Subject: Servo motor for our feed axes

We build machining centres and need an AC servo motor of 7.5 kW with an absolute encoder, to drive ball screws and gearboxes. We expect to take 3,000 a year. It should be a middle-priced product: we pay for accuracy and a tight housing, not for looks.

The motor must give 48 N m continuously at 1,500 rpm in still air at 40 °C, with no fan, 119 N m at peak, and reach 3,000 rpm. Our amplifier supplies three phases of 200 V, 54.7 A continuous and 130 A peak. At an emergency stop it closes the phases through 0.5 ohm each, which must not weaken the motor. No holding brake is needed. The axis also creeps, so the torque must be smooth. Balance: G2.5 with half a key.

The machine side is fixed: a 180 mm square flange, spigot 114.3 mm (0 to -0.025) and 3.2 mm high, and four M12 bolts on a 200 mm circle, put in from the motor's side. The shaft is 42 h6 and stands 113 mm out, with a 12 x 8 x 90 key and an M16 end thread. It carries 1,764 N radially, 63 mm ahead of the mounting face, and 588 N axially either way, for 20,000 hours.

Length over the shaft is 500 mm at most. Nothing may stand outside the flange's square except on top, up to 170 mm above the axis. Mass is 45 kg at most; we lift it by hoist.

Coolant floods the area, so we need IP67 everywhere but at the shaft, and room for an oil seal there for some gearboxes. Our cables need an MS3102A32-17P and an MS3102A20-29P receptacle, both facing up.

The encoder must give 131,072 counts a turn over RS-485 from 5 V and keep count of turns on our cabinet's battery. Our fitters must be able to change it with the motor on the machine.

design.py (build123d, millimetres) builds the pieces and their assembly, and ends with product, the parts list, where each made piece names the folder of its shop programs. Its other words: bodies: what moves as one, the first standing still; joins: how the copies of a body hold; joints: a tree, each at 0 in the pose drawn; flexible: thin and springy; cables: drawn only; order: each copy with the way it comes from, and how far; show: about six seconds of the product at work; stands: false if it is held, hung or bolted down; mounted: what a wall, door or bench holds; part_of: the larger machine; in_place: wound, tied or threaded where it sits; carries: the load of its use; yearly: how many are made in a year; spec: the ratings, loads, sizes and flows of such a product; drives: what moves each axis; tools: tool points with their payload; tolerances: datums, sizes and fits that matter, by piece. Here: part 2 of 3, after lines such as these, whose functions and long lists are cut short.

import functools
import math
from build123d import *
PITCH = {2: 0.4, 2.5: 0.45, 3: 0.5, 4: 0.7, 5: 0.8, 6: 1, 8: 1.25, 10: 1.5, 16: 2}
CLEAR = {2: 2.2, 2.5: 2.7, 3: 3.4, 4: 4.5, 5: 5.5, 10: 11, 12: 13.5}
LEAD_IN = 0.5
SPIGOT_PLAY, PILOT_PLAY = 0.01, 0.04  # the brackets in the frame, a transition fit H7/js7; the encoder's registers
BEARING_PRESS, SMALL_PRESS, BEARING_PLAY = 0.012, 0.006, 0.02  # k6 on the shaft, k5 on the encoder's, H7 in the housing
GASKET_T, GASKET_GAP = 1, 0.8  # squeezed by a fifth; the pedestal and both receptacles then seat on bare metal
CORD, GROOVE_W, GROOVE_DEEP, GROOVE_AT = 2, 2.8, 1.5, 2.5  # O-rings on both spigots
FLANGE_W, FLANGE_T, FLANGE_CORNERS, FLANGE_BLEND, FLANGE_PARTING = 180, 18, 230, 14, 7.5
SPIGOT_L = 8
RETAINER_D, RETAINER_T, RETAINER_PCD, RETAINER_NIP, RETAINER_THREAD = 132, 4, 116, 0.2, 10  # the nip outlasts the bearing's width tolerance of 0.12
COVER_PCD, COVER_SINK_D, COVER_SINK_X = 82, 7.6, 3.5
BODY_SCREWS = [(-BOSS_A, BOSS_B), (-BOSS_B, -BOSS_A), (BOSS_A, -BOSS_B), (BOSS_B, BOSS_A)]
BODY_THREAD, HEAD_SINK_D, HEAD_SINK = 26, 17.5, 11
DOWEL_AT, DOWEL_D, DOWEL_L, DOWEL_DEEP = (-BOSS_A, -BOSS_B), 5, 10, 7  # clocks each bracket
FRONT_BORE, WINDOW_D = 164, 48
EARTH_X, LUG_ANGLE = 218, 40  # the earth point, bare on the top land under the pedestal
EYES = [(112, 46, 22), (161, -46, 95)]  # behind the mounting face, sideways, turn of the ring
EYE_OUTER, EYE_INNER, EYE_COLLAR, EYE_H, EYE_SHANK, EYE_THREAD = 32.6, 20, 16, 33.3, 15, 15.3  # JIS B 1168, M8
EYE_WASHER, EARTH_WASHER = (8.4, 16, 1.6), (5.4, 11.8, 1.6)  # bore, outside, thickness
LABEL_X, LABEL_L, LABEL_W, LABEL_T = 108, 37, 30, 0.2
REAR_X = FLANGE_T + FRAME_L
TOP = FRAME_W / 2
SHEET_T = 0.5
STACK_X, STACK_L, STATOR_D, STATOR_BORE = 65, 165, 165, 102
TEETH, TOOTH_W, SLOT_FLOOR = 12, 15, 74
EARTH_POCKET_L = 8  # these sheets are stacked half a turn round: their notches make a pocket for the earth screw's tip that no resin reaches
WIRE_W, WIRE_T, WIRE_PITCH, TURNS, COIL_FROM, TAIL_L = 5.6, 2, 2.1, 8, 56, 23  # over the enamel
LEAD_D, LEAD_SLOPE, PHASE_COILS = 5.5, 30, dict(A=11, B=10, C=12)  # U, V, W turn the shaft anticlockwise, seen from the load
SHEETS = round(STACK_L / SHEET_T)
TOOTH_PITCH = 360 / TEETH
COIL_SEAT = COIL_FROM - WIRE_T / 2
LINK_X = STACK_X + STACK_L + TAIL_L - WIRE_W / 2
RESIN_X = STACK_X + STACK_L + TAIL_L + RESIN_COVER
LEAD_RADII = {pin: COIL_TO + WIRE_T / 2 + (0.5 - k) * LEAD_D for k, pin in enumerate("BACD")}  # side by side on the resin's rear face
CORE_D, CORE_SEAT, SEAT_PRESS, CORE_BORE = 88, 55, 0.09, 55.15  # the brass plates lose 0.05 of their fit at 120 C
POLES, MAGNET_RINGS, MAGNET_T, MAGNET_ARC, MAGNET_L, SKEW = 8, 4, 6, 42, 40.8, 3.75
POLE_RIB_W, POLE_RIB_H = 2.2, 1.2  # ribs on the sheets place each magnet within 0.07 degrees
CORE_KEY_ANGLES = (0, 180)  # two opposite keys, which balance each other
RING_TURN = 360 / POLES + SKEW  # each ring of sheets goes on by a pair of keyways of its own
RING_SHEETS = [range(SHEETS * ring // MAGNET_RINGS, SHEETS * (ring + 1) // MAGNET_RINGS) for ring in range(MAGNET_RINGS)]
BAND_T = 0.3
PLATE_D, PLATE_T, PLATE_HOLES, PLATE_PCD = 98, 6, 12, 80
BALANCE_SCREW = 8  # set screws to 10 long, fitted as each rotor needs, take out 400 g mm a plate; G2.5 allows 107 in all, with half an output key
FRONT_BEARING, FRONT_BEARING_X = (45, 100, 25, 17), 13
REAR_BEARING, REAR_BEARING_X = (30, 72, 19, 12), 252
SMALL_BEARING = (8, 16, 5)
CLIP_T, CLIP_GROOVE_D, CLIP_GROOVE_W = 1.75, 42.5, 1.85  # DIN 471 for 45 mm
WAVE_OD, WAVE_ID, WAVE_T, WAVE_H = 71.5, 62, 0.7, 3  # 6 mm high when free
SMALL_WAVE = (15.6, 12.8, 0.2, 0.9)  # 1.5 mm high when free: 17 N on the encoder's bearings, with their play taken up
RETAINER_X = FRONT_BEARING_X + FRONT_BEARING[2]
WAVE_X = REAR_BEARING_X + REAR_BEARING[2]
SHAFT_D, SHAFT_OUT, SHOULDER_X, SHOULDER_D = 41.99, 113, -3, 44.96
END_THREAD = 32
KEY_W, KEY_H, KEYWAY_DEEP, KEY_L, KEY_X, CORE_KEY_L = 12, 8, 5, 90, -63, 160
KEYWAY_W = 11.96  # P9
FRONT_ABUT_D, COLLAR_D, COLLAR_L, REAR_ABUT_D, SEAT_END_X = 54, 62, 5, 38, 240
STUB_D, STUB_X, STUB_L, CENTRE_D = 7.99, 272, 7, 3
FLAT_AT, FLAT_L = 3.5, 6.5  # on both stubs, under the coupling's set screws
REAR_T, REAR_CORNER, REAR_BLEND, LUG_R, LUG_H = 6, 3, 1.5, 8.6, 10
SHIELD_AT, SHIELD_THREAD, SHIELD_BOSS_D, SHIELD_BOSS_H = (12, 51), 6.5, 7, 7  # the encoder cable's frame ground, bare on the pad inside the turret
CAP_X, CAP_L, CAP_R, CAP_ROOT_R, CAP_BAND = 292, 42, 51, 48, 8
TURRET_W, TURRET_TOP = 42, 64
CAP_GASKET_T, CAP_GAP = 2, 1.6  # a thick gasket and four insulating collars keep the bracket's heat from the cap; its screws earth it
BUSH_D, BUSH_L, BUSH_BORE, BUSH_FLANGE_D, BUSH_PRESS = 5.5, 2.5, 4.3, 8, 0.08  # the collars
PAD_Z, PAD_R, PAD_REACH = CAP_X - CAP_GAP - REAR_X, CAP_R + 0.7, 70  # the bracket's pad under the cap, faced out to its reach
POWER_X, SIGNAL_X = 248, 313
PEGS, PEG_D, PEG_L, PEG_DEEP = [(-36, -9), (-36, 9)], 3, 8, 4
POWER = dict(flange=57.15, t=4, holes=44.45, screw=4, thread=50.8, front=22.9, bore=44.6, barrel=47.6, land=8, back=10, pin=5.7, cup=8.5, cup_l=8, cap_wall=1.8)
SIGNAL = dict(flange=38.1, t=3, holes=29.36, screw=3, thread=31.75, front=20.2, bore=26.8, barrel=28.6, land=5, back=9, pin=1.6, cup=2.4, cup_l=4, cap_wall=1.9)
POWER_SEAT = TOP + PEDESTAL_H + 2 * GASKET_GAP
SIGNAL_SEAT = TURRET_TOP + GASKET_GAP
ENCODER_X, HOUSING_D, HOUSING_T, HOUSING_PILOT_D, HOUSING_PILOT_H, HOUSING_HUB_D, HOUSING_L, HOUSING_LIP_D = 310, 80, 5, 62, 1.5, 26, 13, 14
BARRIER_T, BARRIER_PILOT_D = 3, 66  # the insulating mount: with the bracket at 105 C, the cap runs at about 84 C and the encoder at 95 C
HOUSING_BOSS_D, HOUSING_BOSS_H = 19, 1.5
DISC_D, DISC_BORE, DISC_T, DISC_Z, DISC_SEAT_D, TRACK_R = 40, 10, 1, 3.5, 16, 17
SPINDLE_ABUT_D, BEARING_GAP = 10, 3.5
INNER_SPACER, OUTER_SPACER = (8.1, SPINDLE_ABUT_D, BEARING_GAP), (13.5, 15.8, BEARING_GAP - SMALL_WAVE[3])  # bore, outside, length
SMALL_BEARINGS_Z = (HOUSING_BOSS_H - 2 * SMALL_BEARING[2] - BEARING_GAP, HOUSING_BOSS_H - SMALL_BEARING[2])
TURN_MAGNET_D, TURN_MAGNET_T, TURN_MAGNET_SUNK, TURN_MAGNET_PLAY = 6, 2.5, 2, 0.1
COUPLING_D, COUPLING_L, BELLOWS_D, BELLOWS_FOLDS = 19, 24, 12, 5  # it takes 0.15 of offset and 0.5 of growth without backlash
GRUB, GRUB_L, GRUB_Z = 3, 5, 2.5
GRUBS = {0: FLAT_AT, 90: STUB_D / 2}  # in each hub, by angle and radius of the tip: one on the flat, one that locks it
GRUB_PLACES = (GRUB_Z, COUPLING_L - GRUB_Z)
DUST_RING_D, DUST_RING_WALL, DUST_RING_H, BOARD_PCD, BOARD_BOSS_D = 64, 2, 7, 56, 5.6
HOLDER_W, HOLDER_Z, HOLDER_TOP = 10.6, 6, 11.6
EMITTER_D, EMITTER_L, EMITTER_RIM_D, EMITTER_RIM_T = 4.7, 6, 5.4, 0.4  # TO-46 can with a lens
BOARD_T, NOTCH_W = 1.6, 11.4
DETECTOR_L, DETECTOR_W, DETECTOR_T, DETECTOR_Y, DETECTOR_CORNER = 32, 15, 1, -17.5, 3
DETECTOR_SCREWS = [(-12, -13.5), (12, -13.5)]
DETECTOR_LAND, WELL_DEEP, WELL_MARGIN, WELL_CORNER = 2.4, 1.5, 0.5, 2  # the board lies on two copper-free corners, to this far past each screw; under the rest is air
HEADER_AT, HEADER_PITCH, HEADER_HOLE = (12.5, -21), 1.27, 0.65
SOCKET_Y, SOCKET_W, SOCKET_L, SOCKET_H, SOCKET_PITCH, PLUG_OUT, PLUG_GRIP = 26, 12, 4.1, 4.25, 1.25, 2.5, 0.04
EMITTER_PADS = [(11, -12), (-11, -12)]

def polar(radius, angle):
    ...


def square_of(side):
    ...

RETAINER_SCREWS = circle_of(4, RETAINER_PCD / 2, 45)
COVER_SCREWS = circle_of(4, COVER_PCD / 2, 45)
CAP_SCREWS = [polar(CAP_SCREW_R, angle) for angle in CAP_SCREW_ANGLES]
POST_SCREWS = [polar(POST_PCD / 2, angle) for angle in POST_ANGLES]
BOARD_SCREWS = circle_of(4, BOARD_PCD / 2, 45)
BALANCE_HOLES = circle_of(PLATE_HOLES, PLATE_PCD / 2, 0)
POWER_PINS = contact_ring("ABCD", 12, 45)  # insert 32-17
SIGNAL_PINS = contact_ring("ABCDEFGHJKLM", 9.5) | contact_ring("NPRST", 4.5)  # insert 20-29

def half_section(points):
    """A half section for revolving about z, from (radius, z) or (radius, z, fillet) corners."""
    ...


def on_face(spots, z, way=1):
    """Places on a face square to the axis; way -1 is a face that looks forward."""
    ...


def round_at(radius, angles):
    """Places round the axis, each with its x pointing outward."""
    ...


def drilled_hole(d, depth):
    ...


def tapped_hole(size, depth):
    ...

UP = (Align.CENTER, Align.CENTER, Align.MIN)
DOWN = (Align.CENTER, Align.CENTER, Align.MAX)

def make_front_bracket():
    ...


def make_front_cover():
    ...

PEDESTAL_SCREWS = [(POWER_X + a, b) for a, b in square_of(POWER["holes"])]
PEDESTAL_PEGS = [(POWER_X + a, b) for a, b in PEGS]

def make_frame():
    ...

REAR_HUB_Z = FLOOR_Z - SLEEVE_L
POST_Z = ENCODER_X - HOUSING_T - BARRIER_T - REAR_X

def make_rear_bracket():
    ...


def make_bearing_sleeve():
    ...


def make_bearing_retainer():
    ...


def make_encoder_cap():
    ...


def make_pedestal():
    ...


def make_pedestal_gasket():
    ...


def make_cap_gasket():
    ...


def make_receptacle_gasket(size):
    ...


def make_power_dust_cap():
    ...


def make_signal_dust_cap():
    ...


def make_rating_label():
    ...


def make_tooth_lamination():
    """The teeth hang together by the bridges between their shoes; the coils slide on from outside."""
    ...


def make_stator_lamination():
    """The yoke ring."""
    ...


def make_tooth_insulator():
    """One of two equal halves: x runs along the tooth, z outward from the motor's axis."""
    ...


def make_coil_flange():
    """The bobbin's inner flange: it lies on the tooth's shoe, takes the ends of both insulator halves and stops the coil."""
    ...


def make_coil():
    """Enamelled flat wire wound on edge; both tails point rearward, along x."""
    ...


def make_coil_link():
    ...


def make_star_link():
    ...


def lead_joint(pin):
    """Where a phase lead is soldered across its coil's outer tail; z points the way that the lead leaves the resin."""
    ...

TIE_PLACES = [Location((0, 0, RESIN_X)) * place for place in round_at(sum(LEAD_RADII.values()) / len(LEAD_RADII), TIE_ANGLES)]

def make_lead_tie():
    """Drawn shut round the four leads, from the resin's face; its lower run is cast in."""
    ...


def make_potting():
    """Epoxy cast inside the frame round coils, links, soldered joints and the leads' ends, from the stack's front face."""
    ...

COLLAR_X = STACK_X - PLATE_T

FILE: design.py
# ground diameters, each from one place to another
SHAFT_SEATS = [(SHAFT_D, -SHAFT_OUT, SHOULDER_X), (SHOULDER_D, SHOULDER_X, FRONT_BEARING_X - 1), (FRONT_BEARING[0] + BEARING_PRESS, FRONT_BEARING_X - 1, RETAINER_X),
               (CORE_SEAT + SEAT_PRESS, COLLAR_X, SEAT_END_X), (REAR_BEARING[0] + BEARING_PRESS, REAR_BEARING_X, STUB_X), (STUB_D, STUB_X, STUB_X + STUB_L)]
KEY_FLOOR, CORE_KEY_FLOOR = SHAFT_D / 2 - KEYWAY_DEEP, CORE_SEAT / 2 - KEYWAY_DEEP
KEYWAYS = [(KEY_FLOOR, KEY_X, KEY_L, 0), *[(CORE_KEY_FLOOR, STACK_X + STACK_L / 2, CORE_KEY_L, angle) for angle in CORE_KEY_ANGLES]]  # floor, middle, length, angle


def shaft_lines(stock=0):
    """The shaft's outline from each end to the collar, with grinding stock on the seats."""
    out, shoulder, front, core, rear, stub = (d / 2 + stock for d, _, _ in SHAFT_SEATS)
    c, g, end, collar = LEAD_IN, LEAD_IN + stock, STUB_X + STUB_L, COLLAR_D / 2
    drive_end = [(out - c - g, -SHAFT_OUT), (out, c + g - SHAFT_OUT), (out, SHOULDER_X), (shoulder - g, SHOULDER_X), (shoulder, SHOULDER_X + g),
                 (shoulder, FRONT_BEARING_X - 1.5), (front, FRONT_BEARING_X - 0.5), (front, RETAINER_X), (FRONT_ABUT_D / 2 - c, RETAINER_X), (FRONT_ABUT_D / 2, RETAINER_X + c),
                 (FRONT_ABUT_D / 2, COLLAR_X - 2 * COLLAR_L), (collar, COLLAR_X - COLLAR_L)]
    rear_end = [(stub - g, end), (stub, end - g), (stub, STUB_X), (rear - g, STUB_X), (rear, STUB_X - g), (rear, REAR_BEARING_X), (REAR_ABUT_D / 2 - c, REAR_BEARING_X),
                (REAR_ABUT_D / 2, REAR_BEARING_X - c), (REAR_ABUT_D / 2, SEAT_END_X), (core - c - g, SEAT_END_X), (core, SEAT_END_X - 2 * (c + g)), (core, COLLAR_X),
                (collar - c, COLLAR_X), (collar, COLLAR_X - c)]
    return drive_end, rear_end


END_CENTRE_D = 18  # 60 degree centre at the mouth of the M16


def centre_depth(d):
    return d / 2 / math.tan(math.radians(30))


def stub_flat(end, way):
    """What is milled off a stub that ends at end; way points toward its shoulder."""
    with BuildPart() as waste:
        with Locations((FLAT_AT, 0, end + way * FLAT_L / 2)):
            Box(1, STUB_D, FLAT_L, align=(Align.MIN, Align.CENTER, Align.CENTER))
    return waste.part


def make_shaft():
    drive_end, rear_end = shaft_lines()
    with BuildPart() as shaft:
        revolve(half_section([(0, -SHAFT_OUT), *drive_end, *rear_end[::-1], (0, STUB_X + STUB_L)]), Axis.Z)
        with BuildSketch(Plane.XY.offset(FRONT_BEARING_X)):
            Circle(FRONT_ABUT_D / 2)
            Circle(CLIP_GROOVE_D / 2, mode=Mode.SUBTRACT)
        extrude(amount=-CLIP_GROOVE_W, mode=Mode.SUBTRACT)
        for floor, middle, length, angle in KEYWAYS:
            with BuildSketch(Plane((*polar(floor, angle), middle), (0, 0, 1), polar(1, angle))):
                SlotOverall(length, KEYWAY_W)
            extrude(amount=KEY_H, mode=Mode.SUBTRACT)
        with Locations(*on_face([(0, 0)], -SHAFT_OUT, -1)):
            add(tapped_hole(16, END_THREAD), mode=Mode.SUBTRACT)
            Cone(0, END_CENTRE_D / 2, centre_depth(END_CENTRE_D), align=DOWN, mode=Mode.SUBTRACT)
        with Locations((0, 0, STUB_X + STUB_L)):
            Cone(0, CENTRE_D / 2, centre_depth(CENTRE_D), align=DOWN, mode=Mode.SUBTRACT)
        add(stub_flat(STUB_X + STUB_L, -1), mode=Mode.SUBTRACT)
    return shaft.part


def make_rotor_lamination():
    with BuildPart() as sheet:
        with BuildSketch():
            Circle(CORE_D / 2)
            with PolarLocations(CORE_D / 2, POLES, (MAGNET_ARC + 360 / POLES) / 2):
                RectangleRounded(2 * POLE_RIB_H, POLE_RIB_W, 0.4)
            Circle(CORE_BORE / 2, mode=Mode.SUBTRACT)
            with Locations(*round_at(0, [-ring * RING_TURN for ring in range(MAGNET_RINGS)])):
                RectangleRounded(2 * (CORE_KEY_FLOOR + KEY_H + 0.3), KEY_W + 0.04, 0.4, mode=Mode.SUBTRACT)
        extrude(amount=SHEET_T)
    return sheet.part


def make_balance_plate():
    with BuildPart() as plate:
        with BuildSketch():
            Circle(PLATE_D / 2)
            Circle(CORE_SEAT / 2, mode=Mode.SUBTRACT)
        extrude(amount=PLATE_T)
        chamfer(plate.edges().filter_by(GeomType.CIRCLE), LEAD_IN)
        with Locations(*BALANCE_HOLES):
            Hole(BALANCE_SCREW / 2)
    return plate.part


def make_magnet():
    r = CORE_D / 2
    with BuildPart() as magnet:
        revolve(half_section([(r, 0), (r + MAGNET_T, 0), (r + MAGNET_T, MAGNET_L), (r, MAGNET_L)]), Axis.Z, MAGNET_ARC)
    return magnet.part


def make_retaining_band():
    with BuildPart() as band:
        with BuildSketch():
            Circle(CORE_D / 2 + MAGNET_T + BAND_T)
            Circle(CORE_D / 2 + MAGNET_T, mode=Mode.SUBTRACT)
        extrude(amount=STACK_L)
    return band.part


# ---------------------------------------------------------------- encoder

HOUSING_PILOT_R, SMALL_SEAT_R = (HOUSING_PILOT_D - PILOT_PLAY) / 2, (SMALL_BEARING[1] + BEARING_PLAY) / 2
HOUSING_OUTSIDE = [(HOUSING_HUB_D / 2 - LEAD_IN, -HOUSING_L), (HOUSING_HUB_D / 2, LEAD_IN - HOUSING_L), (HOUSING_HUB_D / 2, -HOUSING_T - HOUSING_PILOT_H),
                   (HOUSING_PILOT_R - 0.3, -HOUSING_T - HOUSING_PILOT_H), (HOUSING_PILOT_R, 0.3 - HOUSING_T - HOUSING_PILOT_H), (HOUSING_PILOT_R, -HOUSING_T),
                   (HOUSING_D / 2, -HOUSING_T)]
HOUSING_BACK = [(HOUSING_BOSS_D / 2, HOUSING_BOSS_H), (HOUSING_BOSS_D / 2, 0), (HOUSING_D / 2 - 0.3, 0), (HOUSING_D / 2, -0.3)]
HOUSING_INSIDE = [(SMALL_SEAT_R + 0.3, HOUSING_BOSS_H), (SMALL_SEAT_R, HOUSING_BOSS_H - 0.3), (SMALL_SEAT_R, SMALL_BEARINGS_Z[0]), (HOUSING_LIP_D / 2, SMALL_BEARINGS_Z[0]),
                  (HOUSING_LIP_D / 2, -HOUSING_L)]
# the T-shaped well under the detector board: half widths of its bar and stem, and the heights of its foot, step and top
WELL_BAR, WELL_STEM = DETECTOR_L / 2 + WELL_MARGIN, DETECTOR_SCREWS[1][0] - DETECTOR_LAND
WELL_FOOT, WELL_STEP, WELL_TOP = DETECTOR_Y - DETECTOR_W / 2 - WELL_MARGIN, DETECTOR_SCREWS[1][1] - DETECTOR_LAND, DETECTOR_Y + DETECTOR_W / 2


def make_encoder_housing():
    with BuildPart() as housing:
        revolve(half_section(HOUSING_OUTSIDE + HOUSING_BACK[::-1] + HOUSING_INSIDE), Axis.Z)
        with Locations(*POST_SCREWS):
            Hole(CLEAR[3] / 2)
        with Locations(*BOARD_SCREWS):
            Hole(2.5 / 2)
        with Locations(*DETECTOR_SCREWS):
            Hole(2 / 2)
        with BuildSketch():
            with Locations((0, WELL_FOOT)):
                for half, top in ((WELL_BAR, WELL_STEP), (WELL_STEM, WELL_TOP)):
                    RectangleRounded(2 * half, top - WELL_FOOT, WELL_CORNER, align=(Align.CENTER, Align.MIN))
        extrude(amount=-WELL_DEEP, mode=Mode.SUBTRACT)
    return housing.part


BARRIER_PILOT_R = (BARRIER_PILOT_D - PILOT_PLAY) / 2
BARRIER_OUTSIDE = [(BARRIER_PILOT_R - 0.3, -HOUSING_PILOT_H), (BARRIER_PILOT_R, 0.3 - HOUSING_PILOT_H), (BARRIER_PILOT_R, 0), (HOUSING_D / 2, 0), (HOUSING_D / 2, BARRIER_T)]
BARRIER_INSIDE = [(HOUSING_PILOT_D / 2 + 0.3, BARRIER_T), (HOUSING_PILOT_D / 2, BARRIER_T - 0.3), (HOUSING_PILOT_D / 2, -HOUSING_PILOT_H)]


def make_encoder_mount():
    """The heat barrier between the bracket's posts and the encoder; it centres in the posts and takes the housing's pilot."""
    with BuildPart() as mount:
        revolve(half_section(BARRIER_OUTSIDE + BARRIER_INSIDE), Axis.Z)
        with Locations(*POST_SCREWS):
            Hole(CLEAR[3] / 2)
    return mount.part


SPINDLE_R, SPINDLE_END, DISC_PILOT_R = (SMALL_BEARING[0] + SMALL_PRESS) / 2, STUB_X + COUPLING_L - STUB_L - ENCODER_X, (DISC_BORE - PILOT_PLAY) / 2
SPINDLE_STEP = SMALL_BEARINGS_Z[0] - 0.5
SPINDLE_SEATS = [(STUB_D, SPINDLE_END, SPINDLE_STEP), (2 * SPINDLE_R, SPINDLE_STEP, HOUSING_BOSS_H)]
SPINDLE_HEAD = [(DISC_PILOT_R - 0.3, DISC_Z + 2), (DISC_PILOT_R, DISC_Z + 1.7), (DISC_PILOT_R, DISC_Z), (DISC_SEAT_D / 2, DISC_Z)]


def spindle_journal(stock=0):
    """The encoder shaft's outline from its front end, with grinding stock on the seats."""
    stub, seat = (d / 2 + stock for d, _, _ in SPINDLE_SEATS)
    return [(STUB_D / 2 - LEAD_IN, SPINDLE_END), (stub, SPINDLE_END + LEAD_IN + stock), (stub, SPINDLE_STEP - LEAD_IN), (seat, SPINDLE_STEP), (seat, HOUSING_BOSS_H),
            (SPINDLE_ABUT_D / 2, HOUSING_BOSS_H), (SPINDLE_ABUT_D / 2, HOUSING_BOSS_H + 0.5), (DISC_SEAT_D / 2, HOUSING_BOSS_H + 0.5)]


def make_encoder_shaft():
    with BuildPart() as shaft:
        revolve(half_section([(0, SPINDLE_END), *spindle_journal(), *SPINDLE_HEAD[::-1], (0, SPINDLE_HEAD[0][1])]), Axis.Z)
        add(stub_flat(SPINDLE_END, 1), mode=Mode.SUBTRACT)
        with Locations((0, 0, SPINDLE_HEAD[0][1])):
            add(drilled_hole(TURN_MAGNET_D + TURN_MAGNET_PLAY, TURN_MAGNET_SUNK), mode=Mode.SUBTRACT)
    return shaft.part


def make_inner_spacer():
    return make_washer(*INNER_SPACER)


def make_outer_spacer():
    return make_washer(*OUTER_SPACER)


def make_coupling():
    bore, fold = SMALL_BEARING[0] / 2, (COUPLING_L - 2 * STUB_L) / (BELLOWS_FOLDS + 0.5)
    with BuildPart() as coupling:
        revolve(half_section([(bore + 0.3, 0), (COUPLING_D / 2, 0, 0.4), (COUPLING_D / 2, STUB_L), (BELLOWS_D / 2, STUB_L), (BELLOWS_D / 2, COUPLING_L / 2),
                              (BELLOWS_D / 2 - 0.5, COUPLING_L / 2), (BELLOWS_D / 2 - 0.5, STUB_L), (bore, STUB_L), (bore, 0.3)]), Axis.Z)
        mirror(about=Plane.XY.offset(COUPLING_L / 2))
        with BuildSketch(Plane.XZ):
            with Locations(((BELLOWS_D + COUPLING_D) / 4 - 0.4, COUPLING_L / 2)):
                with GridLocations(0, fold, 1, BELLOWS_FOLDS):
                    RectangleRounded((COUPLING_D - BELLOWS_D) / 2, fold / 2, 0.3)
        revolve(axis=Axis.Z)
        with Locations(*[Plane((*polar(COUPLING_D / 2, angle), z), z_dir=polar(1, angle)) for z in GRUB_PLACES for angle in GRUBS]):
            Hole(GRUB / 2, COUPLING_D / 2)
    return coupling.part


def make_turn_magnet():
    with BuildPart() as magnet:
        Cylinder(TURN_MAGNET_D / 2, TURN_MAGNET_T, align=UP)
    return magnet.part


def make_code_disc():
    with BuildPart() as disc:
        with BuildSketch():
            Circle(DISC_D / 2)
            Circle(DISC_BORE / 2, mode=Mode.SUBTRACT)
        extrude(amount=DISC_T)
    return disc.part


def make_dust_ring():
    outer, inner = DUST_RING_D / 2, DUST_RING_D / 2 - DUST_RING_WALL
    with BuildPart() as ring:
        revolve(half_section([(inner + 0.12, 0), (outer, 0), (outer - 0.12, DUST_RING_H), (inner, DUST_RING_H)]), Axis.Z)
        with Locations(*BOARD_SCREWS):
            Cone(BOARD_BOSS_D / 2, BOARD_BOSS_D / 2 + 0.12, DUST_RING_H, align=UP)
            Hole(CLEAR[2.5] / 2)
        with BuildSketch(Plane.XY.offset(HOLDER_Z)):  # the emitter's holder reaches over the disc
            with Locations((0, -TRACK_R - 10)):
                SlotCenterToCenter(20, HOLDER_W, rotation=90)
            Circle(outer - 0.3, mode=Mode.INTERSECT)
        extrude(amount=DUST_RING_H + BOARD_T - HOLDER_Z)
        with Locations((0, -TRACK_R, HOLDER_Z)):
            Cone(EMITTER_D / 2 + 1.8, EMITTER_D / 2 + 1.6, HOLDER_TOP - HOLDER_Z, align=UP)
            Hole(EMITTER_D / 2 + 0.05)
    return ring.part


HEADER_PINS = [(HEADER_AT[0] + (column - 0.5) * HEADER_PITCH, HEADER_AT[1] + (1.5 - row) * HEADER_PITCH) for row in range(4) for column in range(2)]
WIRE_HOLE = 0.9


def make_main_board():
    with BuildPart() as board:
        with BuildSketch():
            Circle(DUST_RING_D / 2)
            with Locations((0, -TRACK_R - 10)):
                SlotCenterToCenter(20, NOTCH_W, rotation=90, mode=Mode.SUBTRACT)
            for spots, d in ((BOARD_SCREWS, CLEAR[2.5]), (HEADER_PINS, HEADER_HOLE), (EMITTER_PADS, WIRE_HOLE)):
                with Locations(*spots):
                    Circle(d / 2, mode=Mode.SUBTRACT)
        extrude(amount=BOARD_T)
    return board.part


def make_detector_board():
    with BuildPart() as board:
        with BuildSketch():
            with Locations((0, DETECTOR_Y)):
                RectangleRounded(DETECTOR_L, DETECTOR_W, DETECTOR_CORNER)
            for spots, d in ((DETECTOR_SCREWS, CLEAR[2]), (HEADER_PINS, HEADER_HOLE)):
                with Locations(*spots):
                    Circle(d / 2, mode=Mode.SUBTRACT)
        extrude(amount=DETECTOR_T)
    return board.part


# ---------------------------------------------------------------- bought parts

def make_inner_ring(bore, outside, width, ball):
    track = (bore + outside) / 4
    land = track - 0.3 * ball
    with BuildPart() as ring:
        revolve(half_section([(bore / 2, 0, 1.1), (land, 0), (land, width), (bore / 2, width, 1.1)]), Axis.Z)
        with Locations((0, 0, width / 2)):
            Torus(track, ball / 2 - 0.2, mode=Mode.SUBTRACT)
            with PolarLocations(track, 8):
                Sphere(ball / 2)
    return ring.part


def make_outer_ring(bore, outside, width, ball):
    """A ball bearing's outer ring with both seals."""
    track = (bore + outside) / 4
    land, lip = track + 0.3 * ball, track - 0.3 * ball + 0.1
    with BuildPart() as ring:
        revolve(half_section([(land, 0), (outside / 2, 0, 1.1), (outside / 2, width, 1.1), (land, width), (land, width - 0.6), (lip, width - 0.6), (lip, width - 1.8),
                              (land, width - 1.8), (land, 1.8), (lip, 1.8), (lip, 0.6), (land, 0.6)]), Axis.Z)
        with Locations((0, 0, width / 2)):
            Torus(track, ball / 2 + 0.05, mode=Mode.SUBTRACT)
    return ring.part


def make_small_ring(bore, outside):
    with BuildPart() as ring:
        with BuildSketch():
            Circle(outside / 2)
            Circle(bore / 2, mode=Mode.SUBTRACT)
        extrude(amount=SMALL_BEARING[2])
        chamfer(ring.edges().filter_by(GeomType.CIRCLE).filter_by(lambda edge: round(2 * edge.radius, 1) in SMALL_BEARING), 0.2)
    return ring.part


def make_circlip():
    inner, back, lug, lug_w, gap, hole = CLIP_GROOVE_D / 2, 4.7, 6.7, 5, 5.6, 2.5
    across = (gap + lug_w) / 2
    with BuildPart() as clip:
        with BuildSketch():
            with Locations((0, 0.2 * back)):
                Circle(inner + 0.8 * back)
            with Locations((-across, -0.6 * inner), (across, -0.6 * inner)):
                Rectangle(lug_w, inner + lug, align=(Align.CENTER, Align.MAX))
            Circle(inner + lug, mode=Mode.INTERSECT)
            Circle(inner, mode=Mode.SUBTRACT)
            Rectangle(gap, inner + 2 * lug, align=(Align.CENTER, Align.MAX), mode=Mode.SUBTRACT)
            with Locations((-across, hole - inner - lug), (across, hole - inner - lug)):
                Circle(hole / 2, mode=Mode.SUBTRACT)
        extrude(amount=CLIP_T)
    return clip.part


def make_wave_spring(outside, bore, thickness, height):
    wave = (height - thickness) / 2
    rims = [Edge.make_spline([(*polar(d / 2, a), wave + wave * math.cos(math.radians(3 * a))) for a in range(0, 360, 10)], periodic=True) for d in (bore, outside)]
    with BuildPart() as spring:
        extrude(Face.make_surface_from_curves(*rims), amount=thickness, dir=(0, 0, 1))
    return spring.part


def make_o_ring(bore):
    with BuildPart() as ring:
        Torus(bore / 2 - GROOVE_DEEP + CORD / 2, CORD / 2)
    return ring.part


def make_key(length):
    with BuildPart() as key:
        with BuildSketch():
            SlotOverall(length, KEY_W)
        extrude(amount=KEY_H)
        chamfer(key.edges().group_by(Axis.Z)[0] + key.edges().group_by(Axis.Z)[-1], LEAD_IN)
    return key.part


def make_dowel(d, length):
    with BuildPart() as dowel:
        Cylinder(d / 2, length, align=UP)
        chamfer(dowel.edges().filter_by(GeomType.CIRCLE), d / 10)
    return dowel.part


def make_socket_screw(size, length):
    head, key = {4: (7, 3), 5: (8.5, 4), 10: (16, 8)}[size]
    with BuildPart() as screw:
        Cylinder(head / 2, size, align=UP)
        Cylinder(size / 2, length, align=DOWN)
        chamfer(screw.edges().group_by(Axis.Z)[-1], size / 10)
        chamfer(screw.edges().group_by(Axis.Z)[0], 0.6)
        with BuildSketch(Plane.XY.offset(size)):
            RegularPolygon(key / 2, 6, major_radius=False)
        extrude(amount=-0.55 * size, mode=Mode.SUBTRACT)
    return screw.part


def make_pan_screw(size, length):
    head, high = {2: (4, 1.6), 2.5: (5, 2.1), 3: (5.6, 2.4), 4: (8, 3.1)}[size]
    with BuildPart() as screw:
        Cylinder(head / 2, high, align=UP)
        Cylinder(size / 2, length, align=DOWN)
        fillet(screw.edges().group_by(Axis.Z)[-1], 0.55 * high)
        chamfer(screw.edges().group_by(Axis.Z)[0], 0.12 * size)
        with BuildSketch(Plane.XY.offset(high)):
            Rectangle(head / 2, size / 5)
            Rectangle(size / 5, head / 2)
        extrude(amount=-0.6 * high, mode=Mode.SUBTRACT)
    return screw.part


def make_earth_screw():
    """A hexagon screw with its captive spring washer."""
    size, length, flats, high = 6, 10, 10, 4
    washer = make_washer(*EARTH_WASHER, slit=0.6)
    with BuildPart() as screw:
        with BuildSketch():
            RegularPolygon(flats / 2, 6, major_radius=False)
        extrude(amount=high)
        Cylinder(size / 2, length, align=DOWN)
        chamfer(screw.edges().group_by(Axis.Z)[0], 0.6)
        with Locations((0, 0, -EARTH_WASHER[2])):
            add(washer)
    return screw.part


def make_set_screw():
    with BuildPart() as screw:
        Cylinder(GRUB / 2, GRUB_L, align=DOWN)
        chamfer(screw.edges().group_by(Axis.Z)[0], 0.12 * GRUB)
        with BuildSketch():
            RegularPolygon(GRUB / 4, 6, major_radius=False)
        extrude(amount=-GRUB / 2, mode=Mode.SUBTRACT)
    return screw.part


def make_washer(bore, outside, thickness, slit=0):
    with BuildPart() as washer:
        with BuildSketch():
            Circle(outside / 2)
            Circle(bore / 2, mode=Mode.SUBTRACT)
            if slit:
                Rectangle(outside, slit, align=(Align.MIN, Align.CENTER), mode=Mode.SUBTRACT)
        extrude(amount=thickness)
    return washer.part


def make_eye_bolt():
    collar = EYE_COLLAR / 2
    with BuildPart() as bolt:
        revolve(half_section([(0, -EYE_SHANK), (3.3, -EYE_SHANK), (4, 0.7 - EYE_SHANK), (4, 0), (collar, 0), (collar, 4.5, 1.5), (2, 8), (0, 8)]), Axis.Z)
        with Locations(Location((0, 0, EYE_H - EYE_OUTER / 2), (90, 0, 0))):
            Torus((EYE_OUTER + EYE_INNER) / 4, (EYE_OUTER - EYE_INNER) / 4)
    return bolt.part


def make_receptacle(size, pins):
    """A box-mount receptacle with pin contacts, from the underside of its flange."""
    mouth = size["t"] + size["front"]
    with BuildPart() as shell:
        with BuildSketch():
            RectangleRounded(size["flange"], size["flange"], size["screw"])
            with Locations(*square_of(size["holes"])):
                Circle(CLEAR[size["screw"]] / 2, mode=Mode.SUBTRACT)
        extrude(amount=size["t"])
        Cylinder(size["thread"] / 2, mouth, align=UP)
        Cylinder(size["barrel"] / 2, size["back"], align=DOWN)
        chamfer(shell.edges().group_by(Axis.Z)[-1] + shell.edges().group_by(Axis.Z)[0], 0.8)
        with BuildSketch(Plane.XY.offset(mouth)):  # the plug's well, with its key
            Circle(size["bore"] / 2)
            with Locations((size["bore"] / 2, 0)):
                Rectangle(3, 3, mode=Mode.SUBTRACT)
        extrude(amount=-16, mode=Mode.SUBTRACT)
        with Locations(*on_face(pins.values(), mouth - 16)):
            Cylinder(size["pin"] / 2, 12, align=UP)
        with BuildSketch(Plane.XY.offset(-size["back"])):  # solder cups
            with Locations(*pins.values()):
                Circle(size["cup"] / 2)
                Circle(size["cup"] * 0.35, mode=Mode.SUBTRACT)
        extrude(amount=-size["cup_l"])
    return shell.part


LUG_T, LUG_W, LUG_TUBE, LUG_REACH = 2, 11, 6.8, 20.5  # tube lug for 10 mm2 and M6


def make_earth_lug():
    with BuildPart() as lug:
        with BuildSketch():
            Circle(LUG_W / 2)
            Rectangle(LUG_REACH - 8, LUG_TUBE, align=(Align.MIN, Align.CENTER))
            Circle(6.4 / 2, mode=Mode.SUBTRACT)
        extrude(amount=LUG_T)
        with Locations(Location((LUG_REACH, 0, LUG_TUBE / 2 + 0.1), (0, 90, 0))):
            Cylinder(LUG_TUBE / 2, 10, align=DOWN)
            Hole(4.8 / 2, 8)
    return lug.part


TAG_D, TAG_HOLE, TAG_T, TAG_BEND, TAG_TAIL, TAG_W, TAG_EYE, TAG_RISE = 5.5, 3.2, 0.3, 4.5, 7.5, 3, 1.4, 45  # solder tag for M3
SHIELD_SCREW_L, SHIELD_WASHER = 6, (2.8, 6, 0.45)  # the washer's bore, outside and thickness


def make_shield_tag():
    with BuildPart() as tag:
        with BuildSketch():
            Circle(TAG_D / 2)
            Rectangle(TAG_BEND, TAG_W, align=(Align.MIN, Align.CENTER))
            Circle(TAG_HOLE / 2, mode=Mode.SUBTRACT)
        extrude(amount=TAG_T)
        with BuildSketch(Location((TAG_BEND, 0, 0), (0, -TAG_RISE, 0))):
            with Locations((TAG_TAIL - TAG_W / 2, 0)):
                Rectangle(TAG_TAIL - TAG_W / 2, TAG_W, align=(Align.MAX, Align.CENTER))
                Circle(TAG_W / 2)
                Circle(TAG_EYE / 2, mode=Mode.SUBTRACT)
        extrude(amount=TAG_T)
    return tag.part


def make_shield_screw():
    plain, washer = make_pan_screw(3, SHIELD_SCREW_L), make_washer(*SHIELD_WASHER)
    with BuildPart() as screw:
        add(plain)
        with Locations((0, 0, -SHIELD_WASHER[2])):
            add(washer)
    return screw.part


def make_cap_collar():
    """Its flange sets the gasket's squeeze; its neck sticks in the cap's ear."""
    neck, top = (BUSH_D + BUSH_PRESS) / 2, CAP_GAP + BUSH_L
    with BuildPart() as collar:
        revolve(half_section([(BUSH_BORE / 2, 0), (BUSH_FLANGE_D / 2, 0), (BUSH_FLANGE_D / 2, CAP_GAP), (neck, CAP_GAP), (neck, top - LEAD_IN), (neck - 0.3, top),
                              (BUSH_BORE / 2, top)]), Axis.Z)
    return collar.part


def make_emitter():
    with BuildPart() as lamp:
        revolve(half_section([(0, 0), (EMITTER_RIM_D / 2, 0), (EMITTER_RIM_D / 2, EMITTER_RIM_T), (EMITTER_D / 2, EMITTER_RIM_T), (EMITTER_D / 2, EMITTER_L, 1.5),
                              (0, EMITTER_L)]), Axis.Z)
        with GridLocations(2.5, 0, 2, 1):
            Box(0.5, 0.5, 4, align=DOWN)
    return lamp.part

def make_board_header():
    with BuildPart() as header:
        Box(3.4, 4 * HEADER_PITCH, 1.5, align=UP)
        with BuildSketch(Plane.XY.offset(0.3 - DETECTOR_T)):
            with GridLocations(HEADER_PITCH, HEADER_PITCH, 2, 4):
                Rectangle(0.4, 0.4)
        extrude(amount=DETECTOR_T + 4.2)
    return header.part


def make_header_socket():
    """It hangs under the main board and takes the header's pins."""
    with BuildPart() as socket:
        Box(3.1, 4 * HEADER_PITCH + 0.4, 4.3, align=DOWN)
        with GridLocations(HEADER_PITCH, HEADER_PITCH, 2, 4):
            Box(0.4, 0.4, BOARD_T + 0.8, align=UP)
            with Locations((0, 0, -0.8)):
                Box(0.4 - PLUG_GRIP, 0.4 - PLUG_GRIP, 4, align=DOWN, mode=Mode.SUBTRACT)
    return socket.part


def make_board_socket():
    """A side-entry socket whose mouth looks along y; a rib in one corner keys it."""
    with BuildPart() as socket:
        Box(SOCKET_W, SOCKET_L, SOCKET_H, align=UP)
        add(make_lead_plug(grip=0), mode=Mode.SUBTRACT)
    return socket.part


def make_lead_plug(grip=PLUG_GRIP):
    with BuildPart() as plug:
        with BuildSketch(Plane((0, 0.8 - SOCKET_L / 2, SOCKET_H / 2), (1, 0, 0), (0, 1, 0))) as face:
            Rectangle(SOCKET_W - 2 + grip, SOCKET_H - 1.2 + grip)
            chamfer(face.vertices().group_by(Axis.X)[0].sort_by(Axis.Y)[0], 0.8)
        extrude(amount=SOCKET_L - 0.8 + PLUG_OUT)
    return plug.part


# ---------------------------------------------------------------- places

AXIS_Z = FLANGE_W / 2
ON_TOOTH = Plane((0, 0, 0), (0, 0, 1), (1, 0, 0)).location  # x along the motor, z outward
GASKET_SINK = (GASKET_T - GASKET_GAP) / 2


def at(x, spot=(0, 0), turn=0, way=1):
    """A place x behind the mounting face, beside the axis by spot; way -1 looks forward."""
    return Location((x, 0, AXIS_Z)) * Plane.YZ.location * Location((*spot, 0), (0, 0, turn)) * Rotation(0 if way > 0 else 180, 0, 0)


def above(x, y, height, turn=0):
    return Location((x, y, AXIS_Z + height), (0, 0, turn))


def radial(x, radius, angle=0):
    return at(x, polar(radius, angle), angle) * ON_TOOTH


TOOTH_ANGLES = [k * TOOTH_PITCH for k in range(TEETH)]
STACK_MID = STACK_X + STACK_L / 2
EARTH_SHEETS = [k for k in range(SHEETS) if abs(STACK_X + (k + 0.5) * SHEET_T - EARTH_X) < EARTH_POCKET_L / 2]
SPACER_X = ENCODER_X + SMALL_BEARINGS_Z[1] - BEARING_GAP
BOARD_X = ENCODER_X + DUST_RING_H + BOARD_T
TAG_PLACE = at(REAR_X + PAD_Z, SHIELD_AT, 180)

if __name__ == "__main__":
    stator_sheet, rotor_sheet, insulator, coil, link = make_stator_lamination(), make_rotor_lamination(), make_tooth_insulator(), make_coil(), make_coil_link()
    tooth_sheet, magnet, plate, tie, eye = make_tooth_lamination(), make_magnet(), make_balance_plate(), make_lead_tie(), make_eye_bolt()
    small_inner, small_outer = make_small_ring(SMALL_BEARING[0], 10.6), make_small_ring(11, SMALL_BEARING[1])
    dowel, peg = make_dowel(DOWEL_D, DOWEL_L), make_dowel(PEG_D, PEG_L)
    body_screw, retainer_screw, cover_screw = make_socket_screw(10, 30), make_socket_screw(5, 12), make_socket_screw(4, 8)
    m4x45, m4x16, m3x14, m3x8, m25x14, m2x5 = (make_pan_screw(*size) for size in ((4, 45), (4, 16), (3, 14), (3, 8), (2.5, 14), (2, 5)))
    set_screw, eye_washer, coil_flange, core_key, collar = make_set_screw(), make_washer(*EYE_WASHER), make_coil_flange(), make_key(CORE_KEY_L), make_cap_collar()
    assembly = Compound(children=[
        at(FLANGE_T) * make_frame(),  # Frame-1
        at(0) * make_front_bracket(),  # Front bracket-1
        at(0) * make_front_cover(),  # Front cover-1
        *[at(COVER_SINK_X, spot, way=-1) * cover_screw for spot in COVER_SCREWS],  # Cover screw
        at(REAR_X) * make_rear_bracket(),  # Rear bracket-1
        at(CAP_X) * make_encoder_cap(),  # Encoder cap-1
        above(POWER_X, 0, TOP + GASKET_GAP) * make_pedestal(),  # Pedestal-1
        at(0) * make_shaft(),  # Shaft-1
        *[at(STACK_X + k * SHEET_T, turn=180 if k in EARTH_SHEETS else 0) * stator_sheet for k in range(SHEETS)],  # Stator lamination
        *[at(STACK_X + k * SHEET_T) * tooth_sheet for k in range(SHEETS)],  # Tooth lamination
        *[radial(STACK_MID, SLOT_FLOOR, a) * Rotation(0, 0, side) * insulator for a in TOOTH_ANGLES for side in (0, 180)],  # Tooth insulator
        *[radial(STACK_MID, COIL_SEAT, a) * coil_flange for a in TOOTH_ANGLES],  # Coil flange
        *[radial(STACK_MID, COIL_FROM, a) * coil for a in TOOTH_ANGLES],  # Stator coil
        *[at(LINK_X, turn=a) * link for a in TOOTH_ANGLES[:-3]],  # Coil link
        at(LINK_X) * make_star_link(),  # Star link-1
        at(STACK_X) * make_potting(),  # Potting resin-1
        *[at(0) * place * tie for place in TIE_PLACES],  # Lead tie
        *[at(STACK_X + k * SHEET_T, turn=ring * RING_TURN) * rotor_sheet for ring, sheets in enumerate(RING_SHEETS) for k in sheets],  # Rotor lamination
        *[at(STACK_X + ((sheets.start + sheets.stop) * SHEET_T - MAGNET_L) / 2, turn=ring * SKEW + k * 360 / POLES) * magnet
          for ring, sheets in enumerate(RING_SHEETS) for k in range(POLES)],  # Rotor magnet
        at(STACK_X) * make_retaining_band(),  # Retaining band-1
        *[at(x) * plate for x in (COLLAR_X, STACK_X + STACK_L)],  # Balance plate
        radial(KEY_X, KEY_FLOOR) * make_key(KEY_L),  # Output key-1
        *[radial(STACK_MID, CORE_KEY_FLOOR, a) * core_key for a in CORE_KEY_ANGLES],  # Core key
        at(FRONT_BEARING_X) * make_inner_ring(*FRONT_BEARING),  # Front bearing inner ring-1
        at(FRONT_BEARING_X) * make_outer_ring(*FRONT_BEARING),  # Front bearing outer ring-1
        at(REAR_BEARING_X) * make_inner_ring(*REAR_BEARING),  # Rear bearing inner ring-1
        at(REAR_BEARING_X) * make_outer_ring(*REAR_BEARING),  # Rear bearing outer ring-1
        at(FRONT_BEARING_X - CLIP_T) * make_circlip(),  # Shaft circlip-1
        at(RETAINER_X) * make_bearing_retainer(),  # Bearing retainer-1
        *[at(RETAINER_X + RETAINER_T, spot) * retainer_screw for spot in RETAINER_SCREWS],  # Retainer screw
        at(REAR_X + REAR_HUB_Z) * make_bearing_sleeve(),  # Bearing sleeve-1
        at(WAVE_X) * make_wave_spring(WAVE_OD, WAVE_ID, WAVE_T, WAVE_H),  # Wave spring washer-1
        at(FLANGE_T + GROOVE_AT + GROOVE_W / 2) * make_o_ring(FRONT_BORE),  # Front O-ring-1
        at(REAR_X - GROOVE_AT - GROOVE_W / 2) * make_o_ring(STATOR_D),  # Rear O-ring-1
        *[at(x, DOWEL_AT) * dowel for x in (FLANGE_T + DOWEL_DEEP - DOWEL_L, REAR_X - DOWEL_DEEP)],  # Bracket dowel
        *[at(x, spot, way=way) * body_screw for x, way in ((HEAD_SINK, -1), (REAR_X + LUG_H, 1)) for spot in BODY_SCREWS],  # Body screw
        above(EARTH_X, 0, TOP, LUG_ANGLE) * make_earth_lug(),  # Earth lug-1
        above(EARTH_X, 0, TOP + LUG_T + EARTH_WASHER[2]) * make_earth_screw(),  # Earth screw-1
        *[above(x, y, TOP - PEG_DEEP) * peg for x, y in PEDESTAL_PEGS],  # Pedestal dowel
        above(POWER_X, 0, TOP - GASKET_SINK) * make_pedestal_gasket(),  # Pedestal gasket-1
        above(POWER_X, 0, POWER_SEAT - GASKET_GAP - GASKET_SINK) * make_receptacle_gasket(POWER),  # Power gasket-1
        above(POWER_X, 0, POWER_SEAT) * make_receptacle(POWER, POWER_PINS),  # Power receptacle-1
        *[above(x, y, POWER_SEAT + POWER["t"]) * m4x45 for x, y in PEDESTAL_SCREWS],  # Pedestal screw
        above(POWER_X, 0, POWER_SEAT + POWER["t"] + POWER["front"]) * make_power_dust_cap(),  # Power dust cap-1
        at(STUB_X) * make_coupling(),  # Bellows coupling-1
        *[radial(STUB_X + z, tip + GRUB_L, angle) * set_screw for z in GRUB_PLACES for angle, tip in GRUBS.items()],  # Hub set screw
        at(REAR_X + POST_Z) * make_encoder_mount(),  # Encoder mount-1
        at(ENCODER_X) * make_encoder_housing(),  # Encoder housing-1
        *[at(ENCODER_X + z) * small_inner for z in SMALL_BEARINGS_Z],  # Encoder bearing inner ring
        *[at(ENCODER_X + z) * small_outer for z in SMALL_BEARINGS_Z],  # Encoder bearing outer ring
        at(SPACER_X) * make_inner_spacer(),  # Inner spacer-1
        at(SPACER_X) * make_outer_spacer(),  # Outer spacer-1
        at(SPACER_X + OUTER_SPACER[2]) * make_wave_spring(*SMALL_WAVE),  # Encoder wave washer-1
        at(ENCODER_X) * make_encoder_shaft(),  # Encoder shaft-1
        at(ENCODER_X + SPINDLE_HEAD[0][1] - TURN_MAGNET_SUNK) * make_turn_magnet(),  # Turn magnet-1
        at(ENCODER_X + DISC_Z) * make_code_disc(),  # Code disc-1
        at(ENCODER_X) * make_detector_board(),  # Detector board-1
        *[at(ENCODER_X + DETECTOR_T, spot) * m2x5 for spot in DETECTOR_SCREWS],  # Detector screw
        at(ENCODER_X + DETECTOR_T, HEADER_AT) * make_board_header(),  # Board header-1
        at(ENCODER_X) * make_dust_ring(),  # Dust ring-1
        at(ENCODER_X + HOLDER_TOP + EMITTER_RIM_T, (0, -TRACK_R), way=-1) * make_emitter(),  # Emitter-1
        at(ENCODER_X + DUST_RING_H) * make_main_board(),  # Main board-1
        at(ENCODER_X + DUST_RING_H, HEADER_AT) * make_header_socket(),  # Header socket-1
        *[at(BOARD_X, spot) * m25x14 for spot in BOARD_SCREWS],  # Board screw
        at(BOARD_X, (0, SOCKET_Y)) * make_board_socket(),  # Board socket-1
        at(BOARD_X, (0, SOCKET_Y)) * make_lead_plug(),  # Lead plug-1
        *[at(ENCODER_X, spot) * m3x14 for spot in POST_SCREWS],  # Encoder screw
        TAG_PLACE * make_shield_tag(),  # Shield tag-1
        at(REAR_X + PAD_Z + TAG_T + SHIELD_WASHER[2], SHIELD_AT) * make_shield_screw(),  # Shield screw-1
        at(CAP_X - (CAP_GAP + CAP_GASKET_T) / 2) * make_cap_gasket(),  # Cap gasket-1
        *[at(CAP_X - CAP_GAP, spot) * collar for spot in CAP_SCREWS],  # Cap collar
        *[at(CAP_X + CAP_BAND, spot) * m4x16 for spot in CAP_SCREWS],  # Cap screw
        above(SIGNAL_X, 0, TURRET_TOP - GASKET_SINK) * make_receptacle_gasket(SIGNAL),  # Signal gasket-1
        above(SIGNAL_X, 0, SIGNAL_SEAT) * make_receptacle(SIGNAL, SIGNAL_PINS),  # Signal receptacle-1
        *[above(SIGNAL_X + x, y, SIGNAL_SEAT + SIGNAL["t"]) * m3x8 for x, y in square_of(SIGNAL["holes"])],  # Receptacle screw
        above(SIGNAL_X, 0, SIGNAL_SEAT + SIGNAL["t"] + SIGNAL["front"]) * make_signal_dust_cap(),  # Signal dust cap-1
        *[above(x, y, TOP) * eye_washer for x, y, _ in EYES],  # Eye bolt washer
        *[above(x, y, TOP + EYE_WASHER[2], turn) * eye for x, y, turn in EYES],  # Eye bolt
        above(LABEL_X, 0, TOP) * make_rating_label(),  # Rating label-1
    ])


# ---------------------------------------------------------------- product

FRONT, REAR, ABOVE, BELOW = [-1, 0, 0], [1, 0, 0], [0, 0, 1], [0, 0, -1]
BLACK = "#17171a paint"

# Ways of the leads between the resin's face and the pedestal, as places and headings
LEAD_X = RESIN_X + 3
LEAD_RISES = dict(A=[(258, -6, 90, (-2, 0, 13))], B=[(258, -17, 79, (-6, 7, 5))], C=[(264, -9, 70, (-2, 6, 9)), (252, 2, 84, (-7, 4, 5))],
                  D=[(259, 1, 57, (0, 7, 6)), (259, 9, 83, (-1, 0, 11))])
EARTH_DROP = [(256, 19, 82, (6, -1, -8)), (266, 33, 49, (-1, 6, -8))]
LEAD_ARCS, LEAD_ARC_END = dict(A=280, B=250, C=280, D=370), 130  # the angles between which they lie on the resin
LOOP_X, LOOP_R, LOOP_H, LOOP_TOP = 325, 16, 12, 41
SHIELD_LOOP = [(295, -9, 49, (0, -6, -1)), (300, -15, 46, (5, 0, -3)), (305, -9, 43, (0, 1, 0)), (297, 9, 43, (0, 1, 0)), (303, 14, 43, (6, -1, 0))]


def copies(name, last, first=1):
    return [f"{name}-{k}" for k in range(first, last + 1)]


def made(folder, material, finish):
    return {"folder": folder, "material": material, "finish": finish}


def sealing_screw(size, length, grams, finish):
    """For tapped holes that pass into the motor."""
    return {"bought": f"self-sealing pan head screw M{size}x{length}, O-ring under the head", "material": "steel", "finish": finish, "grams": grams,
            "threads": [{"male": True, "d": size, "pitch": PITCH[size], "from": [0, 0, -length], "to": [0, 0, 0]}]}


def limits(drawn, z, nominal, lower, upper):
    """The limits of a diameter at z, from its nominal size and its deviations in microns."""
    return {"at": [0, drawn / 2, z], "size": [round(nominal + microns / 1000 - drawn, 3) for microns in (lower, upper)]}


def spigot_limits(bore, face, way):
    """js7 on both sides of the O-ring's groove."""
    return [limits(bore - SPIGOT_PLAY, face + way * z, bore, -20, 20) for z in (GROOVE_AT / 2, SPIGOT_L - GROOVE_AT / 2)]


def put(names, way, travel):
    return {"put": [names] if isinstance(names, str) else names, "from": way, "travel": travel}


def wound_pole(number):
    """The inner flange goes onto the tooth first; the coil takes both insulator halves, then slides inward until it lies on the flange."""
    outward = [0, *polar(1, TOOTH_ANGLES[number - 1])]
    halves = [put(name, outward, 30) for name in copies("Tooth insulator", 2 * number, 2 * number - 1)]
    return [put(f"Coil flange-{number}", outward, 30), {"group": f"pole {number}", "steps": [{"put": [f"Stator coil-{number}"]}, *halves]}, put(f"@pole {number}", outward, 30)]


def stacked(sheets):
    return [{"put": sheets[:1]}, *[put(sheet, REAR, 10) for sheet in sheets[1:]]]


def point(x, y, height):
    return [x, y, AXIS_Z + height]


def cup(size, x, seat, pin):
    """A lead's end, in a receptacle's solder cup."""
    return ["stator", point(x + pin[0], pin[1], seat - size["back"] - size["cup_l"] + 1), ABOVE]


def via(x, y, height, heading):
    return ["stator", point(x, y, height), list(Vector(heading).normalized())]


def phase_start(pin):
    joint = lead_joint(pin)
    ends = (joint.origin, joint.origin + joint.z_dir * 2.5 * LEAD_D)
    return [via(end.Z, end.X, end.Y, (joint.z_dir.Z, joint.z_dir.X, joint.z_dir.Y)) for end in ends]


def earth_start():
    x, y = polar(LUG_REACH, LUG_ANGLE)
    return [via(EARTH_X + x, y, TOP + LUG_TUBE / 2, (x, y, 0)), *[via(*place) for place in EARTH_DROP]]


def power_lead(start, pin, colour):
    """It is tied down in a wide arc round the rear hub; until then the arc's slack lets the receptacle rise 30 mm."""
    arc = [(LEAD_X, *polar(LEAD_RADII[pin], angle), (0, *polar(1, angle - 90))) for angle in range(LEAD_ARCS[pin], LEAD_ARC_END - 1, -30)]
    return {"d": LEAD_D, "finish": f"{colour} rubber", "through": [*start, *[via(*place) for place in arc + LEAD_RISES[pin]], cup(POWER, POWER_X, POWER_SEAT, POWER_PINS[pin])]}


def signal_wire(way, pin):
    """It loops behind the main board, so that the cap can be held 80 mm off while the plug goes in."""
    y, mouth = (way - 3) * SOCKET_PITCH, SOCKET_Y + SOCKET_L / 2 + PLUG_OUT
    plug_x, r = BOARD_X + SOCKET_H / 2, LOOP_R - y
    return {"d": 0.9, "finish": f"{WIRE_COLOURS[pin]} plastic", "through": [
        via(plug_x, y, mouth, ABOVE), via(plug_x, LOOP_R / 2, mouth + LOOP_R / 2 - y, (0, 1, 0)), via(plug_x, r, mouth, BELOW), via(LOOP_X, r, LOOP_H, BELOW),
        via(LOOP_X, 0, LOOP_H - r, (0, -1, 0)), via(LOOP_X, -r, LOOP_H, ABOVE), via(LOOP_X, 2.5 * y - 2, LOOP_TOP, (-4, 2, 9)),
        cup(SIGNAL, SIGNAL_X, SIGNAL_SEAT, SIGNAL_PINS[pin])]}


def shield_bond():
    """From the tag on the rear bracket to pin J; it lets the cap stand 40 mm back and 15 aside while the tag's screw is driven."""
    along, up = polar(TAG_TAIL - TAG_W / 2, TAG_RISE)
    eye = (TAG_PLACE * Location((TAG_BEND + along, 0, up))).position
    return {"d": 1.2, "finish": "green plastic", "through": [
        ["stator", list(eye), [0, -1, 0]], *[via(*place) for place in SHIELD_LOOP], cup(SIGNAL, SIGNAL_X, SIGNAL_SEAT, SIGNAL_PINS["J"])]}


stator_sheets, tooth_sheets, rotor_sheets = (copies(f"{name} lamination", SHEETS) for name in ("Stator", "Tooth", "Rotor"))
magnets = copies("Rotor magnet", POLES * MAGNET_RINGS)
FRONT_MID_X, REAR_MID_X = FRONT_BEARING_X + FRONT_BEARING[2] / 2, REAR_BEARING_X + REAR_BEARING[2] / 2
FRONT_BEARING_NAME = "deep groove ball bearing 6309-2RS C3, 45 x 100 x 25, polyurea grease for 150 C"
REAR_BEARING_NAME = "deep groove ball bearing 6306-2RS C3, 30 x 72 x 19, polyurea grease for 150 C"
SMALL_BEARING_NAME = "deep groove ball bearing 688-2Z MC5 P5, 8 x 16 x 5, polyurea grease for 150 C"  # the fit and the warm shaft take up most of its clearance
WIRE_COLOURS = dict(C="blue", D="white", G="black", H="red", J="green", S="grey", T="orange")

product = {
    "name": "AC servo motor 7.5 kW, 180 mm flange, with absolute encoder",
    "yearly": 3000,
    "pieces": {
        "Frame": made("frame", "aluminium 6063-T6", BLACK),
        "Front bracket": made("front_bracket", "cast iron", BLACK),
        "Front cover": made("front_cover", "aluminium A380", "aluminium"),
        "Rear bracket": made("rear_bracket", "aluminium A380", BLACK),
        "Encoder cap": made("encoder_cap", "aluminium A380", BLACK),
        "Pedestal": made("pedestal", "aluminium A380", BLACK),
        "Shaft": made("shaft", "steel C45", "bright steel"),
        "Stator lamination": made("stator_lamination", "electrical steel M400-50A", "steel"),
        "Tooth lamination": made("tooth_lamination", "electrical steel M400-50A", "steel"),
        "Tooth insulator": made("tooth_insulator", "PPS-GF40", "#e8e2cf plastic"),  # for class F, 155 C
        "Coil flange": made("coil_flange", "PPS-GF40", "#e8e2cf plastic"),
        "Stator coil": made("stator_coil", "copper", "copper"),
        "Coil link": made("coil_link", "copper", "copper"),
        "Star link": made("star_link", "copper", "copper"),
        "Rotor lamination": made("rotor_lamination", "electrical steel M400-50A", "steel"),
        "Balance plate": made("balance_plate", "brass C360", "brass"),
        "Bearing retainer": made("bearing_retainer", "mild steel S235", "zinc steel"),
        "Bearing sleeve": made("bearing_sleeve", "steel C45", "bright steel"),
        "Inner spacer": made("inner_spacer", "stainless steel 303", "stainless steel"),
        "Outer spacer": made("outer_spacer", "stainless steel 303", "stainless steel"),
        "Encoder mount": made("encoder_mount", "phenolic laminate", "#8a5a2b plastic"),  # a thermoset for 120 C, which doesn't creep under the screws
        "Encoder housing": made("encoder_housing", "aluminium 6061-T6", "aluminium"),
        "Encoder shaft": made("encoder_shaft", "stainless steel 303", "stainless steel"),
        "Dust ring": made("dust_ring", "PBT-GF30", "black plastic"),
        "Detector board": made("detector_board", "FR4", "green plastic"),
        "Main board": made("main_board", "FR4", "green plastic"),
        "Pedestal gasket": made("pedestal_gasket", "rubber NBR", "black rubber"),
        "Cap gasket": made("cap_gasket", "rubber NBR", "black rubber"),
        "Power gasket": made("power_gasket", "rubber NBR", "black rubber"),
        "Signal gasket": made("signal_gasket", "rubber NBR", "black rubber"),
        "Power dust cap": made("power_dust_cap", "TPE", "black rubber"),
        "Signal dust cap": made("signal_dust_cap", "TPE", "black rubber"),
        "Rating label": made("rating_label", "PET", "#d8d8d8 plastic"),
        "Potting resin": {"bought": "epoxy potting resin, class F", "material": "epoxy resin", "finish": "clear", "grams": 960},
        "Lead tie": {"bought": "releasable cable tie 3.6 x 140, PA46 for 150 C", "material": "PA46", "finish": "natural white nylon", "grams": 0.6, "flexible": True},
        # the magnets come unmagnetised; the banded rotor is magnetised as a whole
        "Rotor magnet": {"bought": "NdFeB arc magnet N42UH, R50 x R44 x 40.8, 42 degrees", "material": "NdFeB", "finish": "nickel", "grams": 64},
        "Retaining band": {"bought": "epoxy glass banding tape, two layers of 0.15", "material": "glass fibre epoxy", "finish": "clear", "grams": 28},
        "Output key": {"bought": "parallel key DIN6885 A 12 x 8 x 90, steel C45", "material": "steel C45", "finish": "bright steel", "grams": 66},
        "Core key": {"bought": "parallel key DIN6885 A 12 x 8 x 160, steel C45", "material": "steel C45", "finish": "bright steel", "grams": 118},
        "Front bearing inner ring": {"bought": FRONT_BEARING_NAME, "material": "bearing steel", "finish": "bright steel", "grams": 390},
        "Front bearing outer ring": {"bought": FRONT_BEARING_NAME, "material": "bearing steel", "finish": "bright steel", "grams": 440},
        "Rear bearing inner ring": {"bought": REAR_BEARING_NAME, "material": "bearing steel", "finish": "bright steel", "grams": 160},
        "Rear bearing outer ring": {"bought": REAR_BEARING_NAME, "material": "bearing steel", "finish": "bright steel", "grams": 190},
        "Encoder bearing inner ring": {"bought": SMALL_BEARING_NAME, "material": "bearing steel", "finish": "bright steel", "grams": 1.3},
        "Encoder bearing outer ring": {"bought": SMALL_BEARING_NAME, "material": "bearing steel", "finish": "bright steel", "grams": 2.7},
        "Shaft circlip": {"bought": "shaft circlip DIN 471 45 x 1.75, groove 42.5 x 1.85", "material": "spring steel", "finish": "blackened spring steel", "grams": 7.2, "flexible": True},
        "Wave spring washer": {"bought": "wave spring washer for bearing 6306, 71.5 x 62 x 0.7, free height 6, 150 N", "material": "spring steel", "finish": "bright steel", "grams": 5.5},
        "Encoder wave washer": {"bought": "wave spring washer for bearing 625, 15.6 x 12.8 x 0.2, free height 1.5, 20 N", "material": "spring steel", "finish": "bright steel", "grams": 0.1, "flexible": True},
        "Bellows coupling": {"bought": "metal bellows coupling 19 x 24, bores 8 H7, two M3 in each hub, 1.5 N m, 750 N m/rad", "material": "stainless steel", "finish": "stainless steel",
                             "grams": 27, "threads": [{"male": False, "d": GRUB, "pitch": PITCH[GRUB], "from": [*polar(COUPLING_D / 2, angle), z], "to": [*polar(FLAT_AT, angle), z]}
                                                      for z in GRUB_PLACES for angle in GRUBS]},
        "Turn magnet": {"bought": "encoder magnet N35SH, disc 6 x 2.5, magnetised across", "material": "NdFeB", "finish": "nickel", "grams": 0.5},
        "Front O-ring": {"bought": "ORING 161x2"},
        "Rear O-ring": {"bought": "ORING 162x2"},
        "Power receptacle": {"bought": "circular connector MS3102A32-17P, 4 pins, 900 V, 80 A, conductive black zinc finish", "material": "aluminium", "finish": "black zinc", "grams": 150},
        "Signal receptacle": {"bought": "circular connector MS3102A20-29P, 17 pins, 13 A, conductive black zinc finish", "material": "aluminium", "finish": "black zinc", "grams": 42},
        "Earth lug": {"bought": "bare ring terminal 10 mm2, M6", "material": "copper, tinned", "finish": "tin", "grams": 3.6},
        "Code disc": {"bought": "chrome on glass code disc 40 x 10 x 1, nonius 512 lines", "material": "glass", "finish": "clear", "grams": 3},
        "Emitter": {"bought": "infrared LED 850 nm for encoders, TO-46 can with collimating glass lens, 50 mA, -40 to 125 C", "material": "Kovar", "finish": "nickel", "grams": 0.3},
        "Shield tag": {"bought": "solder tag M3, tail bent up 45 deg", "material": "brass, tinned", "finish": "tinned", "grams": 0.105},
        "Cap collar": {"bought": "heat insulating flanged collar M4, 4.3 x 5.5 x 2.5, flange 8 x 1.6, glass epoxy for 155 C", "material": "glass fibre epoxy",
                       "finish": "black plastic", "grams": 0.15},
        "Board header": {"bought": "board stacking pin header 2x4, 1.27 mm pitch", "material": "brass", "finish": "gold", "grams": 0.2},
